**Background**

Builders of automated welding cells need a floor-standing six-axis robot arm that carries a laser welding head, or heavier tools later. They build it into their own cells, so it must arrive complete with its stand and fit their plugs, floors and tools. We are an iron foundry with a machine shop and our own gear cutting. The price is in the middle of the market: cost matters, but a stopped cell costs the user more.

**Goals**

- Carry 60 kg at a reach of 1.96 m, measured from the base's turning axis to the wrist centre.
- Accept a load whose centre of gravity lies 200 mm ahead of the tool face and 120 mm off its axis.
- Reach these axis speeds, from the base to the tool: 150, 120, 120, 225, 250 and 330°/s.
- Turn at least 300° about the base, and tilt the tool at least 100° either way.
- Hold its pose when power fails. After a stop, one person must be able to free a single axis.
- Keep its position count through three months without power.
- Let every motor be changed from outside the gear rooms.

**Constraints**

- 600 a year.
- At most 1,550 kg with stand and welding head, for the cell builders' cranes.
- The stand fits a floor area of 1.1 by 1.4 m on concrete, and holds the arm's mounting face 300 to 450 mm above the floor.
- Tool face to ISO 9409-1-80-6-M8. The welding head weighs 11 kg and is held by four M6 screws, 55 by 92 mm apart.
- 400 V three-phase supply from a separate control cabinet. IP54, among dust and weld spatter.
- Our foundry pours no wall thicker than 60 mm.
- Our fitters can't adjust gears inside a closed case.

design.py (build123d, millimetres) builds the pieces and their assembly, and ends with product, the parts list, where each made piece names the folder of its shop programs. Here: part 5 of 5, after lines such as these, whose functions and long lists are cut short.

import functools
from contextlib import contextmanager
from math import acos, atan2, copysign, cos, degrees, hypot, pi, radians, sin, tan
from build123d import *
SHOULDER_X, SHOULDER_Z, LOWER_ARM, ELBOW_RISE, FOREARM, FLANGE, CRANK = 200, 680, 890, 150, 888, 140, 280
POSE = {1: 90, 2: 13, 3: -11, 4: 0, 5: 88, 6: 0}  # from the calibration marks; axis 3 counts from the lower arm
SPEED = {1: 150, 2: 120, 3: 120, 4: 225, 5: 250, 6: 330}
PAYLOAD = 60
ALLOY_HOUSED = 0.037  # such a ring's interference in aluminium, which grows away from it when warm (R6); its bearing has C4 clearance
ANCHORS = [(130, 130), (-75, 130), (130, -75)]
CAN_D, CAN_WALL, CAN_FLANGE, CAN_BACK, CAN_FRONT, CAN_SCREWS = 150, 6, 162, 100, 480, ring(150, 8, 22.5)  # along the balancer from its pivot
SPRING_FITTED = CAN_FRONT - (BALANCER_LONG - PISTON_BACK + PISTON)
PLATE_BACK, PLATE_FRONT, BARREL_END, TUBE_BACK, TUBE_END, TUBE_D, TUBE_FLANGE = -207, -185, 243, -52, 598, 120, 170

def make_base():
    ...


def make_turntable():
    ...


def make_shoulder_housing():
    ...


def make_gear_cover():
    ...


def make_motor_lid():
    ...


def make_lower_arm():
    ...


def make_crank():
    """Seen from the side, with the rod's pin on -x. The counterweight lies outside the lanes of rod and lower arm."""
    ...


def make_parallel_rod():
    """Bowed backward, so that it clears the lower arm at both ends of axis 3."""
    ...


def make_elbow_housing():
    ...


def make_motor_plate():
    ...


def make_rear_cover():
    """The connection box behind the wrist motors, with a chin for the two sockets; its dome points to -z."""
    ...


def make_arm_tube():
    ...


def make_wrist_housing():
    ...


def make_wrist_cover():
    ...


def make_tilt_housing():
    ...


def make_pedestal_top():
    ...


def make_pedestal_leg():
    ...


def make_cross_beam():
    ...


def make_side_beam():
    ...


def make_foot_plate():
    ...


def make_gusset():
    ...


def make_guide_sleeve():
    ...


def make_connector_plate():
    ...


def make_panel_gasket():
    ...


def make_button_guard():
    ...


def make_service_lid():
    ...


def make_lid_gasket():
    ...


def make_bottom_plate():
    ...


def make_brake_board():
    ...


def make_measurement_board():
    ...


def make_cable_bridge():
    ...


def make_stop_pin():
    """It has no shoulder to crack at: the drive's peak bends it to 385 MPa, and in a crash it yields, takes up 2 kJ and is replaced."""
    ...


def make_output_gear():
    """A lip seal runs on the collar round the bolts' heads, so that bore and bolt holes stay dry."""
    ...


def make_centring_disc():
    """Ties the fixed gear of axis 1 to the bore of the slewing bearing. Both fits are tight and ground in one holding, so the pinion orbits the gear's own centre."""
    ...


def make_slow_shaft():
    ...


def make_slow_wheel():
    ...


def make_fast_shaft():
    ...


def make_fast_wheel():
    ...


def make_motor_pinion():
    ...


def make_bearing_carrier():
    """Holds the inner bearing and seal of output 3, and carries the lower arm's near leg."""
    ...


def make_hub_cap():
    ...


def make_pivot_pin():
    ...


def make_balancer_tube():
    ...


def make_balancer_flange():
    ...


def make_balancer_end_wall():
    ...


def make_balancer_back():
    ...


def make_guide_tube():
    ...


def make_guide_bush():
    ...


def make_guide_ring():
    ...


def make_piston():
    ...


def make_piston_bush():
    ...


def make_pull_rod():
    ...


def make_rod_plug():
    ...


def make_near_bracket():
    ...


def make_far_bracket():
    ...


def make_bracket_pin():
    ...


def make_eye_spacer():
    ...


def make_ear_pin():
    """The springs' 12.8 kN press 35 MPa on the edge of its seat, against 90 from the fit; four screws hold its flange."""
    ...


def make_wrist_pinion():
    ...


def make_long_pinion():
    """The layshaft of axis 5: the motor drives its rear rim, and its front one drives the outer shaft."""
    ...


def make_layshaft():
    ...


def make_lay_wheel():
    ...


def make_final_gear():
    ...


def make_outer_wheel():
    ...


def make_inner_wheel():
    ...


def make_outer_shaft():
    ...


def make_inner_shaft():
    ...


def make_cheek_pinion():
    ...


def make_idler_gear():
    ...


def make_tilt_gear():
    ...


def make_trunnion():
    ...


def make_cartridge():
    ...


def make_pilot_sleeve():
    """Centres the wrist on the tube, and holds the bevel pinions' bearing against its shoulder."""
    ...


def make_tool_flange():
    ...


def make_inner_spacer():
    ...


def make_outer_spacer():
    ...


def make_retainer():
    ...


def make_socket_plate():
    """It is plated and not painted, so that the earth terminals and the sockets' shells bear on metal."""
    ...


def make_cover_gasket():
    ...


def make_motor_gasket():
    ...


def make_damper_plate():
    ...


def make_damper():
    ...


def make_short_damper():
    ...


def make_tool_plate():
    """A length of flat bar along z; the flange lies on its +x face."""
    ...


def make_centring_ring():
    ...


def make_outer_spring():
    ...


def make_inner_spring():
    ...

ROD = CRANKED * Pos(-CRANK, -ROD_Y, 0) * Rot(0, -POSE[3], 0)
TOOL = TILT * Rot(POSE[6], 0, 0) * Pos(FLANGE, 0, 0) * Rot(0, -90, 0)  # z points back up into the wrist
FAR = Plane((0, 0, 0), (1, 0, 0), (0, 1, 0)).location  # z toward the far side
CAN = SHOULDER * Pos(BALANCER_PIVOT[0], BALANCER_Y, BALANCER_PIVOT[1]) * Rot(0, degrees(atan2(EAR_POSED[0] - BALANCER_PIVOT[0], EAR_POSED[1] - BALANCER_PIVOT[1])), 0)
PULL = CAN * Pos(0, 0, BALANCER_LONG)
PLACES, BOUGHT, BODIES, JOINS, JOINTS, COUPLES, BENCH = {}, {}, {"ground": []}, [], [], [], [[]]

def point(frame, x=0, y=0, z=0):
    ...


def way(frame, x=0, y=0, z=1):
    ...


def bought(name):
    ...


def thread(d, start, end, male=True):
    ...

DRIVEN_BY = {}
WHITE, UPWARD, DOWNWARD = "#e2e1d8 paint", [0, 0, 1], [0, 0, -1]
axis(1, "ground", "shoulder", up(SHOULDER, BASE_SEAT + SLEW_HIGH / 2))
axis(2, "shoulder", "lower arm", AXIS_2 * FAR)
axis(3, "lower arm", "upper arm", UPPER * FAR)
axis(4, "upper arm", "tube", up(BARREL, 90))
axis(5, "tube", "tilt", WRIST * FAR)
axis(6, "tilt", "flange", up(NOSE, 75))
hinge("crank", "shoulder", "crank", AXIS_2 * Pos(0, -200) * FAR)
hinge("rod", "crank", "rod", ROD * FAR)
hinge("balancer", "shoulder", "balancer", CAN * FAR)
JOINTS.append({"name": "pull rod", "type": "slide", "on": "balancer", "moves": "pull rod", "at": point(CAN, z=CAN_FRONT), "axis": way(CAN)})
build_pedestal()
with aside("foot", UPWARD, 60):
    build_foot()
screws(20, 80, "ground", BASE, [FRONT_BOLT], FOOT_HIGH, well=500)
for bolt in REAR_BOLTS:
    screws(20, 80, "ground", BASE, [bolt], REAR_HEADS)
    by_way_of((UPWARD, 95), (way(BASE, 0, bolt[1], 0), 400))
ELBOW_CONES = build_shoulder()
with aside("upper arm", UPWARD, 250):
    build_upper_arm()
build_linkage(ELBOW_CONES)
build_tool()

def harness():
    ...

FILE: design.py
MADE = {  # material, finish: pieces
    ("mild steel S235", WHITE): ["Pedestal top", "Pedestal leg", "Cross beam", "Side beam", "Foot plate", "Gusset", "Connector plate", "Button guard", "Service lid", "Bottom plate"],
    ("structural steel S355", WHITE): ["Balancer tube", "Balancer flange", "Balancer end wall", "Balancer back", "Near bracket", "Far bracket"],
    ("structural steel S355", "steel"): ["Guide tube", "Piston", "Pull rod", "Rod plug"],
    ("cast iron", WHITE): ["Base", "Turntable", "Gear cover"],
    ("ductile iron", WHITE): ["Shoulder housing", "Lower arm", "Crank", "Parallel rod", "Elbow housing", "Arm tube", "Wrist housing", "Tilt housing"],
    ("aluminium A356", WHITE): ["Motor lid", "Motor plate", "Rear cover", "Wrist cover"],
    ("aluminium 6061-T6", WHITE): ["Hub cap"],
    ("aluminium 6061-T6", "black anodised aluminium"): ["Tool plate"],
    ("case-hardening steel 16MnCr5", "ground steel"): ["Output gear", "Slow shaft", "Slow wheel", "Fast shaft", "Fast wheel", "Motor pinion", "Wrist pinion", "Long pinion", "Layshaft", "Lay wheel",
                                                       "Final gear", "Outer wheel", "Inner wheel", "Cheek pinion", "Idler gear", "Tilt gear"],
    ("alloy steel 42CrMo4", "steel"): ["Pivot pin", "Ear pin", "Bracket pin", "Stop pin", "Inner shaft", "Outer shaft", "Tool flange"],
    ("steel C45", "steel"): ["Guide sleeve", "Bearing carrier", "Eye spacer", "Trunnion", "Cartridge", "Pilot sleeve", "Inner spacer", "Outer spacer", "Retainer", "Centring ring", "Centring disc"],
    ("phosphor bronze", "bronze"): ["Guide bush", "Guide ring", "Piston bush"],
    ("spring steel", "blackened steel"): ["Outer spring", "Inner spring"],
    ("rubber NBR", "#ddd5a8 rubber"): ["Damper", "Short damper"],
    ("rubber EPDM", "black rubber"): ["Panel gasket", "Lid gasket", "Cover gasket", "Motor gasket"],
    ("FR4", "green plastic"): ["Brake board", "Measurement board"],
    ("mild steel S235", "zinc steel"): ["Cable bridge", "Damper plate", "Socket plate"],
}


def folder_of(name):
    return name.lower().replace(" ", "_")


def planned_threads(name):
    taps = [f for f in globals()["make_" + folder_of(name)]().features if f["kind"] == "holes" and f["how"] == "tap"]
    return [thread(f["d"], *(f["plane"].from_local_coords((*at, z)) for z in (f["top"], f["floor"])), False) for f in taps for at in f["points"]]


def move(seconds, *angles):
    return {"move": {f"axis {k + 1}": angle for k, angle in enumerate(angles)}, "seconds": seconds}


if __name__ == "__main__":
    assembly = Compound(children=[
        *[place * make_pedestal_top() for place in PLACES["Pedestal top"]],  # Pedestal top
        *[place * make_pedestal_leg() for place in PLACES["Pedestal leg"]],  # Pedestal leg
        *[place * make_cross_beam() for place in PLACES["Cross beam"]],  # Cross beam
        *[place * make_side_beam() for place in PLACES["Side beam"]],  # Side beam
        *[place * make_foot_plate() for place in PLACES["Foot plate"]],  # Foot plate
        *[place * make_gusset() for place in PLACES["Gusset"]],  # Gusset
        *[place * bought("Anchor") for place in PLACES["Anchor"]],  # Anchor
        *[place * make_guide_sleeve() for place in PLACES["Guide sleeve"]],  # Guide sleeve
        *[place * make_base() for place in PLACES["Base"]],  # Base
        *[place * bought("Dowel 10x30") for place in PLACES["Dowel 10x30"]],  # Dowel 10x30
        *[place * bought("Diamond pin 10x30") for place in PLACES["Diamond pin 10x30"]],  # Diamond pin 10x30
        *[place * bought("Screw M8x16") for place in PLACES["Screw M8x16"]],  # Screw M8x16
        *[place * make_turntable() for place in PLACES["Turntable"]],  # Turntable
        *[place * bought("Sealing ring") for place in PLACES["Sealing ring"]],  # Sealing ring
        *[place * bought("Oil plug") for place in PLACES["Oil plug"]],  # Oil plug
        *[place * bought("Seal 120x150") for place in PLACES["Seal 120x150"]],  # Seal 120x150
        *[place * bought("Bearing 32004 outer ring") for place in PLACES["Bearing 32004 outer ring"]],  # Bearing 32004 outer ring
        *[place * bought("Bearing 32004 inner ring") for place in PLACES["Bearing 32004 inner ring"]],  # Bearing 32004 inner ring
        *[place * make_slow_shaft() for place in PLACES["Slow shaft"]],  # Slow shaft
        *[place * bought("Key 14x25") for place in PLACES["Key 14x25"]],  # Key 14x25
        *[place * make_slow_wheel() for place in PLACES["Slow wheel"]],  # Slow wheel
        *[place * bought("Bearing 32008 outer ring") for place in PLACES["Bearing 32008 outer ring"]],  # Bearing 32008 outer ring
        *[place * bought("Bearing 32008 inner ring") for place in PLACES["Bearing 32008 inner ring"]],  # Bearing 32008 inner ring
        *[place * make_output_gear() for place in PLACES["Output gear"]],  # Output gear
        *[place * make_fast_shaft() for place in PLACES["Fast shaft"]],  # Fast shaft
        *[place * bought("Key 8x20") for place in PLACES["Key 8x20"]],  # Key 8x20
        *[place * make_fast_wheel() for place in PLACES["Fast wheel"]],  # Fast wheel
        *[place * make_shoulder_housing() for place in PLACES["Shoulder housing"]],  # Shoulder housing
        *[place * make_stop_pin() for place in PLACES["Stop pin"]],  # Stop pin
        *[place * bought("Shim 61x68") for place in PLACES["Shim 61x68"]],  # Shim 61x68
        *[place * bought("Shim 35x42") for place in PLACES["Shim 35x42"]],  # Shim 35x42
        *[place * bought("Breather") for place in PLACES["Breather"]],  # Breather
        *[place * bought("Screw M12x90") for place in PLACES["Screw M12x90"]],  # Screw M12x90
        *[place * bought("Slewing outer ring") for place in PLACES["Slewing outer ring"]],  # Slewing outer ring
        *[place * bought("Slewing inner ring") for place in PLACES["Slewing inner ring"]],  # Slewing inner ring
        *[place * make_centring_disc() for place in PLACES["Centring disc"]],  # Centring disc
        *[place * bought("Screw M12x45") for place in PLACES["Screw M12x45"]],  # Screw M12x45
        *[place * bought("Cable cleat") for place in PLACES["Cable cleat"]],  # Cable cleat
        *[place * bought("Screw M6x25") for place in PLACES["Screw M6x25"]],  # Screw M6x25
        *[place * bought("O-ring 106x2") for place in PLACES["O-ring 106x2"]],  # O-ring 106x2
        *[place * bought("Main motor case") for place in PLACES["Main motor case"]],  # Main motor case
        *[place * bought("Main motor stator") for place in PLACES["Main motor stator"]],  # Main motor stator
        *[place * bought("Main motor rotor") for place in PLACES["Main motor rotor"]],  # Main motor rotor
        *[place * bought("Main motor brake disc") for place in PLACES["Main motor brake disc"]],  # Main motor brake disc
        *[place * bought("Main motor resolver") for place in PLACES["Main motor resolver"]],  # Main motor resolver
        *[place * make_motor_pinion() for place in PLACES["Motor pinion"]],  # Motor pinion
        *[place * bought("Screw M8x25") for place in PLACES["Screw M8x25"]],  # Screw M8x25
        *[place * make_motor_lid() for place in PLACES["Motor lid"]],  # Motor lid
        *[place * bought("Screw M5x16") for place in PLACES["Screw M5x16"]],  # Screw M5x16
        *[place * bought("Screw M12x50") for place in PLACES["Screw M12x50"]],  # Screw M12x50
        *[place * bought("Screw M12x180") for place in PLACES["Screw M12x180"]],  # Screw M12x180
        *[place * bought("Hub grommet") for place in PLACES["Hub grommet"]],  # Hub grommet
        *[place * bought("Bridge post") for place in PLACES["Bridge post"]],  # Bridge post
        *[place * make_cable_bridge() for place in PLACES["Cable bridge"]],  # Cable bridge
        *[place * bought("Screw M6x35") for place in PLACES["Screw M6x35"]],  # Screw M6x35
        *[place * bought("Harness grommet") for place in PLACES["Harness grommet"]],  # Harness grommet
        *[place * bought("Earth terminal") for place in PLACES["Earth terminal"]],  # Earth terminal
        *[place * bought("Screw M6x12") for place in PLACES["Screw M6x12"]],  # Screw M6x12
        *[place * make_panel_gasket() for place in PLACES["Panel gasket"]],  # Panel gasket
        *[place * bought("Washer M6") for place in PLACES["Washer M6"]],  # Washer M6
        *[place * make_connector_plate() for place in PLACES["Connector plate"]],  # Connector plate
        *[place * bought("Standoff") for place in PLACES["Standoff"]],  # Standoff
        *[place * bought("Button cap") for place in PLACES["Button cap"]],  # Button cap
        *[place * make_button_guard() for place in PLACES["Button guard"]],  # Button guard
        *[place * bought("Screw M4x12") for place in PLACES["Screw M4x12"]],  # Screw M4x12
        *[place * make_brake_board() for place in PLACES["Brake board"]],  # Brake board
        *[place * bought("Screw M3x8") for place in PLACES["Screw M3x8"]],  # Screw M3x8
        *[place * bought("Power socket") for place in PLACES["Power socket"]],  # Power socket
        *[place * bought("Screw M4x8") for place in PLACES["Screw M4x8"]],  # Screw M4x8
        *[place * bought("Signal socket") for place in PLACES["Signal socket"]],  # Signal socket
        *[place * bought("Screw M3x6") for place in PLACES["Screw M3x6"]],  # Screw M3x6
        *[place * make_lid_gasket() for place in PLACES["Lid gasket"]],  # Lid gasket
        *[place * make_service_lid() for place in PLACES["Service lid"]],  # Service lid
        *[place * make_measurement_board() for place in PLACES["Measurement board"]],  # Measurement board
        *[place * bought("Battery") for place in PLACES["Battery"]],  # Battery
        *[place * make_bottom_plate() for place in PLACES["Bottom plate"]],  # Bottom plate
        *[place * bought("Screw M20x80") for place in PLACES["Screw M20x80"]],  # Screw M20x80
        *[place * make_damper_plate() for place in PLACES["Damper plate"]],  # Damper plate
        *[place * make_short_damper() for place in PLACES["Short damper"]],  # Short damper
        *[place * make_lower_arm() for place in PLACES["Lower arm"]],  # Lower arm
        *[place * bought("Bearing 61830 outer ring") for place in PLACES["Bearing 61830 outer ring"]],  # Bearing 61830 outer ring
        *[place * bought("Bearing 61830 inner ring") for place in PLACES["Bearing 61830 inner ring"]],  # Bearing 61830 inner ring
        *[place * make_ear_pin() for place in PLACES["Ear pin"]],  # Ear pin
        *[place * bought("Seal 50x68") for place in PLACES["Seal 50x68"]],  # Seal 50x68
        *[place * bought("Arm grommet 56") for place in PLACES["Arm grommet 56"]],  # Arm grommet 56
        *[place * bought("Arm grommet 40") for place in PLACES["Arm grommet 40"]],  # Arm grommet 40
        *[place * make_damper() for place in PLACES["Damper"]],  # Damper
        *[place * make_crank() for place in PLACES["Crank"]],  # Crank
        *[place * bought("Bearing 32924 outer ring") for place in PLACES["Bearing 32924 outer ring"]],  # Bearing 32924 outer ring
        *[place * bought("Bearing 32924 inner ring") for place in PLACES["Bearing 32924 inner ring"]],  # Bearing 32924 inner ring
        *[place * bought("Shim 151x165") for place in PLACES["Shim 151x165"]],  # Shim 151x165
        *[place * make_gear_cover() for place in PLACES["Gear cover"]],  # Gear cover
        *[place * bought("Screw M10x50") for place in PLACES["Screw M10x50"]],  # Screw M10x50
        *[place * bought("Screw M10x40") for place in PLACES["Screw M10x40"]],  # Screw M10x40
        *[place * make_hub_cap() for place in PLACES["Hub cap"]],  # Hub cap
        *[place * bought("Seal 120x140") for place in PLACES["Seal 120x140"]],  # Seal 120x140
        *[place * bought("O-ring 146x2") for place in PLACES["O-ring 146x2"]],  # O-ring 146x2
        *[place * make_bearing_carrier() for place in PLACES["Bearing carrier"]],  # Bearing carrier
        *[place * bought("O-ring 179x3") for place in PLACES["O-ring 179x3"]],  # O-ring 179x3
        *[place * bought("Screw M8x20") for place in PLACES["Screw M8x20"]],  # Screw M8x20
        *[place * make_balancer_tube() for place in PLACES["Balancer tube"]],  # Balancer tube
        *[place * make_balancer_end_wall() for place in PLACES["Balancer end wall"]],  # Balancer end wall
        *[place * make_balancer_flange() for place in PLACES["Balancer flange"]],  # Balancer flange
        *[place * make_guide_ring() for place in PLACES["Guide ring"]],  # Guide ring
        *[place * make_outer_spring() for place in PLACES["Outer spring"]],  # Outer spring
        *[place * make_inner_spring() for place in PLACES["Inner spring"]],  # Inner spring
        *[place * make_pull_rod() for place in PLACES["Pull rod"]],  # Pull rod
        *[place * make_piston() for place in PLACES["Piston"]],  # Piston
        *[place * make_rod_plug() for place in PLACES["Rod plug"]],  # Rod plug
        *[place * make_guide_tube() for place in PLACES["Guide tube"]],  # Guide tube
        *[place * make_guide_bush() for place in PLACES["Guide bush"]],  # Guide bush
        *[place * make_piston_bush() for place in PLACES["Piston bush"]],  # Piston bush
        *[place * make_balancer_back() for place in PLACES["Balancer back"]],  # Balancer back
        *[place * bought("Rod end") for place in PLACES["Rod end"]],  # Rod end
        *[place * bought("Rod end ball") for place in PLACES["Rod end ball"]],  # Rod end ball
        *[place * bought("Lock nut") for place in PLACES["Lock nut"]],  # Lock nut
        *[place * bought("Circlip 25") for place in PLACES["Circlip 25"]],  # Circlip 25
        *[place * make_far_bracket() for place in PLACES["Far bracket"]],  # Far bracket
        *[place * make_near_bracket() for place in PLACES["Near bracket"]],  # Near bracket
        *[place * bought("Screw M12x80") for place in PLACES["Screw M12x80"]],  # Screw M12x80
        *[place * make_eye_spacer() for place in PLACES["Eye spacer"]],  # Eye spacer
        *[place * make_bracket_pin() for place in PLACES["Bracket pin"]],  # Bracket pin
        *[place * make_elbow_housing() for place in PLACES["Elbow housing"]],  # Elbow housing
        *[place * make_arm_tube() for place in PLACES["Arm tube"]],  # Arm tube
        *[place * bought("Dowel 8x20") for place in PLACES["Dowel 8x20"]],  # Dowel 8x20
        *[place * bought("Diamond pin 8x20") for place in PLACES["Diamond pin 8x20"]],  # Diamond pin 8x20
        *[place * bought("Bearing 32920 outer ring") for place in PLACES["Bearing 32920 outer ring"]],  # Bearing 32920 outer ring
        *[place * bought("Bearing 32920 inner ring") for place in PLACES["Bearing 32920 inner ring"]],  # Bearing 32920 inner ring
        *[place * bought("Bearing 32918 outer ring") for place in PLACES["Bearing 32918 outer ring"]],  # Bearing 32918 outer ring
        *[place * bought("Bearing 32918 inner ring") for place in PLACES["Bearing 32918 inner ring"]],  # Bearing 32918 inner ring
        *[place * bought("Bearing HR30202J outer ring") for place in PLACES["Bearing HR30202J outer ring"]],  # Bearing HR30202J outer ring
        *[place * bought("Bearing HR30202J inner ring") for place in PLACES["Bearing HR30202J inner ring"]],  # Bearing HR30202J inner ring
        *[place * make_final_gear() for place in PLACES["Final gear"]],  # Final gear
        *[place * bought("Shim 90x100") for place in PLACES["Shim 90x100"]],  # Shim 90x100
        *[place * bought("Screw M6x40") for place in PLACES["Screw M6x40"]],  # Screw M6x40
        *[place * make_wrist_housing() for place in PLACES["Wrist housing"]],  # Wrist housing
        *[place * bought("Tilt bevel pinion") for place in PLACES["Tilt bevel pinion"]],  # Tilt bevel pinion
        *[place * bought("Bearing 3207 outer ring") for place in PLACES["Bearing 3207 outer ring"]],  # Bearing 3207 outer ring
        *[place * bought("Bearing 3207 inner ring") for place in PLACES["Bearing 3207 inner ring"]],  # Bearing 3207 inner ring
        *[place * bought("Needle bearing") for place in PLACES["Needle bearing"]],  # Needle bearing
        *[place * bought("Turn bevel pinion") for place in PLACES["Turn bevel pinion"]],  # Turn bevel pinion
        *[place * bought("Thrust bearing") for place in PLACES["Thrust bearing"]],  # Thrust bearing
        *[place * bought("Thrust washer") for place in PLACES["Thrust washer"]],  # Thrust washer
        *[place * bought("Shim 15x21") for place in PLACES["Shim 15x21"]],  # Shim 15x21
        *[place * make_inner_shaft() for place in PLACES["Inner shaft"]],  # Inner shaft
        *[place * bought("Spring pin 4x16") for place in PLACES["Spring pin 4x16"]],  # Spring pin 4x16
        *[place * make_outer_shaft() for place in PLACES["Outer shaft"]],  # Outer shaft
        *[place * bought("Seal 18x24") for place in PLACES["Seal 18x24"]],  # Seal 18x24
        *[place * bought("Shim 63x72") for place in PLACES["Shim 63x72"]],  # Shim 63x72
        *[place * make_pilot_sleeve() for place in PLACES["Pilot sleeve"]],  # Pilot sleeve
        *[place * make_tilt_housing() for place in PLACES["Tilt housing"]],  # Tilt housing
        *[place * make_tool_flange() for place in PLACES["Tool flange"]],  # Tool flange
        *[place * make_retainer() for place in PLACES["Retainer"]],  # Retainer
        *[place * bought("Seal 55x72") for place in PLACES["Seal 55x72"]],  # Seal 55x72
        *[place * bought("Shim 72x80") for place in PLACES["Shim 72x80"]],  # Shim 72x80
        *[place * bought("Bearing 7010 outer ring") for place in PLACES["Bearing 7010 outer ring"]],  # Bearing 7010 outer ring
        *[place * bought("Bearing 7010 inner ring") for place in PLACES["Bearing 7010 inner ring"]],  # Bearing 7010 inner ring
        *[place * make_inner_spacer() for place in PLACES["Inner spacer"]],  # Inner spacer
        *[place * make_outer_spacer() for place in PLACES["Outer spacer"]],  # Outer spacer
        *[place * bought("Shim 31x58") for place in PLACES["Shim 31x58"]],  # Shim 31x58
        *[place * bought("Flange bevel wheel") for place in PLACES["Flange bevel wheel"]],  # Flange bevel wheel
        *[place * bought("End washer M8") for place in PLACES["End washer M8"]],  # End washer M8
        *[place * bought("Bearing 61820 outer ring") for place in PLACES["Bearing 61820 outer ring"]],  # Bearing 61820 outer ring
        *[place * bought("Bearing 61820 inner ring") for place in PLACES["Bearing 61820 inner ring"]],  # Bearing 61820 inner ring
        *[place * make_cheek_pinion() for place in PLACES["Cheek pinion"]],  # Cheek pinion
        *[place * make_cartridge() for place in PLACES["Cartridge"]],  # Cartridge
        *[place * bought("Shim 31x43") for place in PLACES["Shim 31x43"]],  # Shim 31x43
        *[place * bought("Tilt bevel wheel") for place in PLACES["Tilt bevel wheel"]],  # Tilt bevel wheel
        *[place * bought("Screw M4x16") for place in PLACES["Screw M4x16"]],  # Screw M4x16
        *[place * bought("Turn bevel wheel") for place in PLACES["Turn bevel wheel"]],  # Turn bevel wheel
        *[place * make_tilt_gear() for place in PLACES["Tilt gear"]],  # Tilt gear
        *[place * bought("Shim 100x107") for place in PLACES["Shim 100x107"]],  # Shim 100x107
        *[place * make_idler_gear() for place in PLACES["Idler gear"]],  # Idler gear
        *[place * make_trunnion() for place in PLACES["Trunnion"]],  # Trunnion
        *[place * bought("Bearing 3206 outer ring") for place in PLACES["Bearing 3206 outer ring"]],  # Bearing 3206 outer ring
        *[place * bought("Bearing 3206 inner ring") for place in PLACES["Bearing 3206 inner ring"]],  # Bearing 3206 inner ring
        *[place * bought("Shim 22x38") for place in PLACES["Shim 22x38"]],  # Shim 22x38
        *[place * bought("Flange bevel pinion") for place in PLACES["Flange bevel pinion"]],  # Flange bevel pinion
        *[place * bought("End washer M6") for place in PLACES["End washer M6"]],  # End washer M6
        *[place * make_wrist_cover() for place in PLACES["Wrist cover"]],  # Wrist cover
        *[place * bought("Screw M5x12") for place in PLACES["Screw M5x12"]],  # Screw M5x12
        *[place * bought("Screw M8x30") for place in PLACES["Screw M8x30"]],  # Screw M8x30
        *[place * bought("Seal 35x50") for place in PLACES["Seal 35x50"]],  # Seal 35x50
        *[place * bought("Bearing 61907 outer ring") for place in PLACES["Bearing 61907 outer ring"]],  # Bearing 61907 outer ring
        *[place * bought("Bearing 61907 inner ring") for place in PLACES["Bearing 61907 inner ring"]],  # Bearing 61907 inner ring
        *[place * make_outer_wheel() for place in PLACES["Outer wheel"]],  # Outer wheel
        *[place * bought("Locking assembly 35") for place in PLACES["Locking assembly 35"]],  # Locking assembly 35
        *[place * make_inner_wheel() for place in PLACES["Inner wheel"]],  # Inner wheel
        *[place * bought("Locking assembly 17") for place in PLACES["Locking assembly 17"]],  # Locking assembly 17
        *[place * make_layshaft() for place in PLACES["Layshaft"]],  # Layshaft
        *[place * bought("Key 5x18") for place in PLACES["Key 5x18"]],  # Key 5x18
        *[place * make_lay_wheel() for place in PLACES["Lay wheel"]],  # Lay wheel
        *[place * make_long_pinion() for place in PLACES["Long pinion"]],  # Long pinion
        *[place * make_motor_plate() for place in PLACES["Motor plate"]],  # Motor plate
        *[place * bought("Bearing 6003 outer ring") for place in PLACES["Bearing 6003 outer ring"]],  # Bearing 6003 outer ring
        *[place * bought("Bearing 6003 inner ring") for place in PLACES["Bearing 6003 inner ring"]],  # Bearing 6003 inner ring
        *[place * bought("Shim 30x35") for place in PLACES["Shim 30x35"]],  # Shim 30x35
        *[place * bought("O-ring 76x2") for place in PLACES["O-ring 76x2"]],  # O-ring 76x2
        *[place * bought("Wrist motor case") for place in PLACES["Wrist motor case"]],  # Wrist motor case
        *[place * bought("Wrist motor stator") for place in PLACES["Wrist motor stator"]],  # Wrist motor stator
        *[place * bought("Wrist motor rotor") for place in PLACES["Wrist motor rotor"]],  # Wrist motor rotor
        *[place * bought("Wrist motor brake disc") for place in PLACES["Wrist motor brake disc"]],  # Wrist motor brake disc
        *[place * bought("Wrist motor resolver") for place in PLACES["Wrist motor resolver"]],  # Wrist motor resolver
        *[place * make_wrist_pinion() for place in PLACES["Wrist pinion"]],  # Wrist pinion
        *[place * make_socket_plate() for place in PLACES["Socket plate"]],  # Socket plate
        *[place * make_motor_gasket() for place in PLACES["Motor gasket"]],  # Motor gasket
        *[place * bought("Wrist power socket") for place in PLACES["Wrist power socket"]],  # Wrist power socket
        *[place * bought("Bulkhead socket") for place in PLACES["Bulkhead socket"]],  # Bulkhead socket
        *[place * bought("Panel nut") for place in PLACES["Panel nut"]],  # Panel nut
        *[place * make_cover_gasket() for place in PLACES["Cover gasket"]],  # Cover gasket
        *[place * make_rear_cover() for place in PLACES["Rear cover"]],  # Rear cover
        *[place * bought("Screw M5x60") for place in PLACES["Screw M5x60"]],  # Screw M5x60
        *[place * make_pivot_pin() for place in PLACES["Pivot pin"]],  # Pivot pin
        *[place * bought("Shim 40x50") for place in PLACES["Shim 40x50"]],  # Shim 40x50
        *[place * bought("Sealing cap") for place in PLACES["Sealing cap"]],  # Sealing cap
        *[place * make_parallel_rod() for place in PLACES["Parallel rod"]],  # Parallel rod
        *[place * bought("Bearing 22208 outer ring") for place in PLACES["Bearing 22208 outer ring"]],  # Bearing 22208 outer ring
        *[place * bought("Bearing 22208 inner ring") for place in PLACES["Bearing 22208 inner ring"]],  # Bearing 22208 inner ring
        *[place * bought("Bore circlip") for place in PLACES["Bore circlip"]],  # Bore circlip
        *[place * bought("Circlip 40") for place in PLACES["Circlip 40"]],  # Circlip 40
        *[place * bought("Hose holder") for place in PLACES["Hose holder"]],  # Hose holder
        *[place * make_centring_ring() for place in PLACES["Centring ring"]],  # Centring ring
        *[place * make_tool_plate() for place in PLACES["Tool plate"]],  # Tool plate
        *[place * bought("Head slide") for place in PLACES["Head slide"]],  # Head slide
        *[place * bought("Head sensor") for place in PLACES["Head sensor"]],  # Head sensor
        *[place * bought("Head gas arm") for place in PLACES["Head gas arm"]],  # Head gas arm
        *[place * bought("Head optics") for place in PLACES["Head optics"]],  # Head optics
        *[place * bought("Head drawer") for place in PLACES["Head drawer"]],  # Head drawer
        *[place * bought("Head nozzle") for place in PLACES["Head nozzle"]],  # Head nozzle
        *[place * bought("Head camera") for place in PLACES["Head camera"]],  # Head camera
        *[place * bought("Head plug") for place in PLACES["Head plug"]],  # Head plug
    ])

    TORQUE = {1: (1600, 4200), 2: (1600, 4200), 3: (1600, 4200), 4: (270, 600), 5: (270, 600), 6: (100, 200)}  # motor x ratio x efficiency; axis 6 is held to what its bevels bear
    # With 60 kg at full reach, weight asks 2400 N m of axis 2; the balancer leaves the motor 1300 at most.
    # Motor 3 turns the crank, and through the rod axis 3. Motor 6 turns with axis 4 as well as with axis 5
    WITH = {3: "axis 2", 5: "axis 4", 6: "axis 5"}
    product = {
        "name": "Six-axis parallelogram welding robot, 60 kg",
        "yearly": 600,
        "pieces": {**{name: {"folder": folder_of(name), "material": material, "finish": finish, "threads": planned_threads(name)} for (material, finish), names in MADE.items() for name in names},
                   **{name: facts for name, (_, facts) in BOUGHT.items()}},
        "bodies": BODIES,
        "joins": JOINS,
        "joints": JOINTS,
        "couples": COUPLES,
        "loops": [{"between": ["rod", "upper arm"], "at": point(ROD, z=LOWER_ARM), "axis": way(ROD * FAR)},
                  {"between": ["pull rod", "lower arm"], "at": point(PULL), "axis": way(PULL * FAR)}],
        "springs": [{"copy": f"{name} spring-1", "from": ["pull rod", point(CAN, z=CAN_FRONT - SPRING_FITTED)], "to": ["balancer", point(CAN, z=CAN_FRONT)]} for name in ("Outer", "Inner")],
        "drives": [{"joint": f"axis {k}", "by": DRIVEN_BY[k], "rated": TORQUE[k][0], "peak": TORQUE[k][1], "speed": SPEED[k], "brake": True, **({"with": WITH[k]} if k in WITH else {})} for k in POSE],
        "tools": [{"on": "Tool flange-1", "at": point(TOOL), "payload_kg": PAYLOAD}],
        "tolerances": {"Motor plate": {"features": [{"at": [PLATE_FRONT - 5, 0, 0], "d": 35 - ALLOY_HOUSED, "size": "JS6"}]}},  # 35 R6
        "cables": harness(),
        "order": BENCH[0],
        "show": [move(1.6, -70, 8, -6, 0, -2, 20), move(1, -70, 30, -12, 20, -22, 20), {**move(2.2, -112, 30, -12, -20, -22, -22), "steady": True},
                 move(1, -112, -10, -4, 0, -125, 0), move(1.6, 0, 0, 0, 0, 0, 0)],
        "stands": False,
        "mounted": [f"Anchor-{k + 1}" for k in range(4 * len(ANCHORS))] + [f"Foot plate-{k + 1}" for k in range(4)],
        "spec": {"grams": (1040 + 320 + 13) * 1000, "volts": 400, "ip": 54},
    }
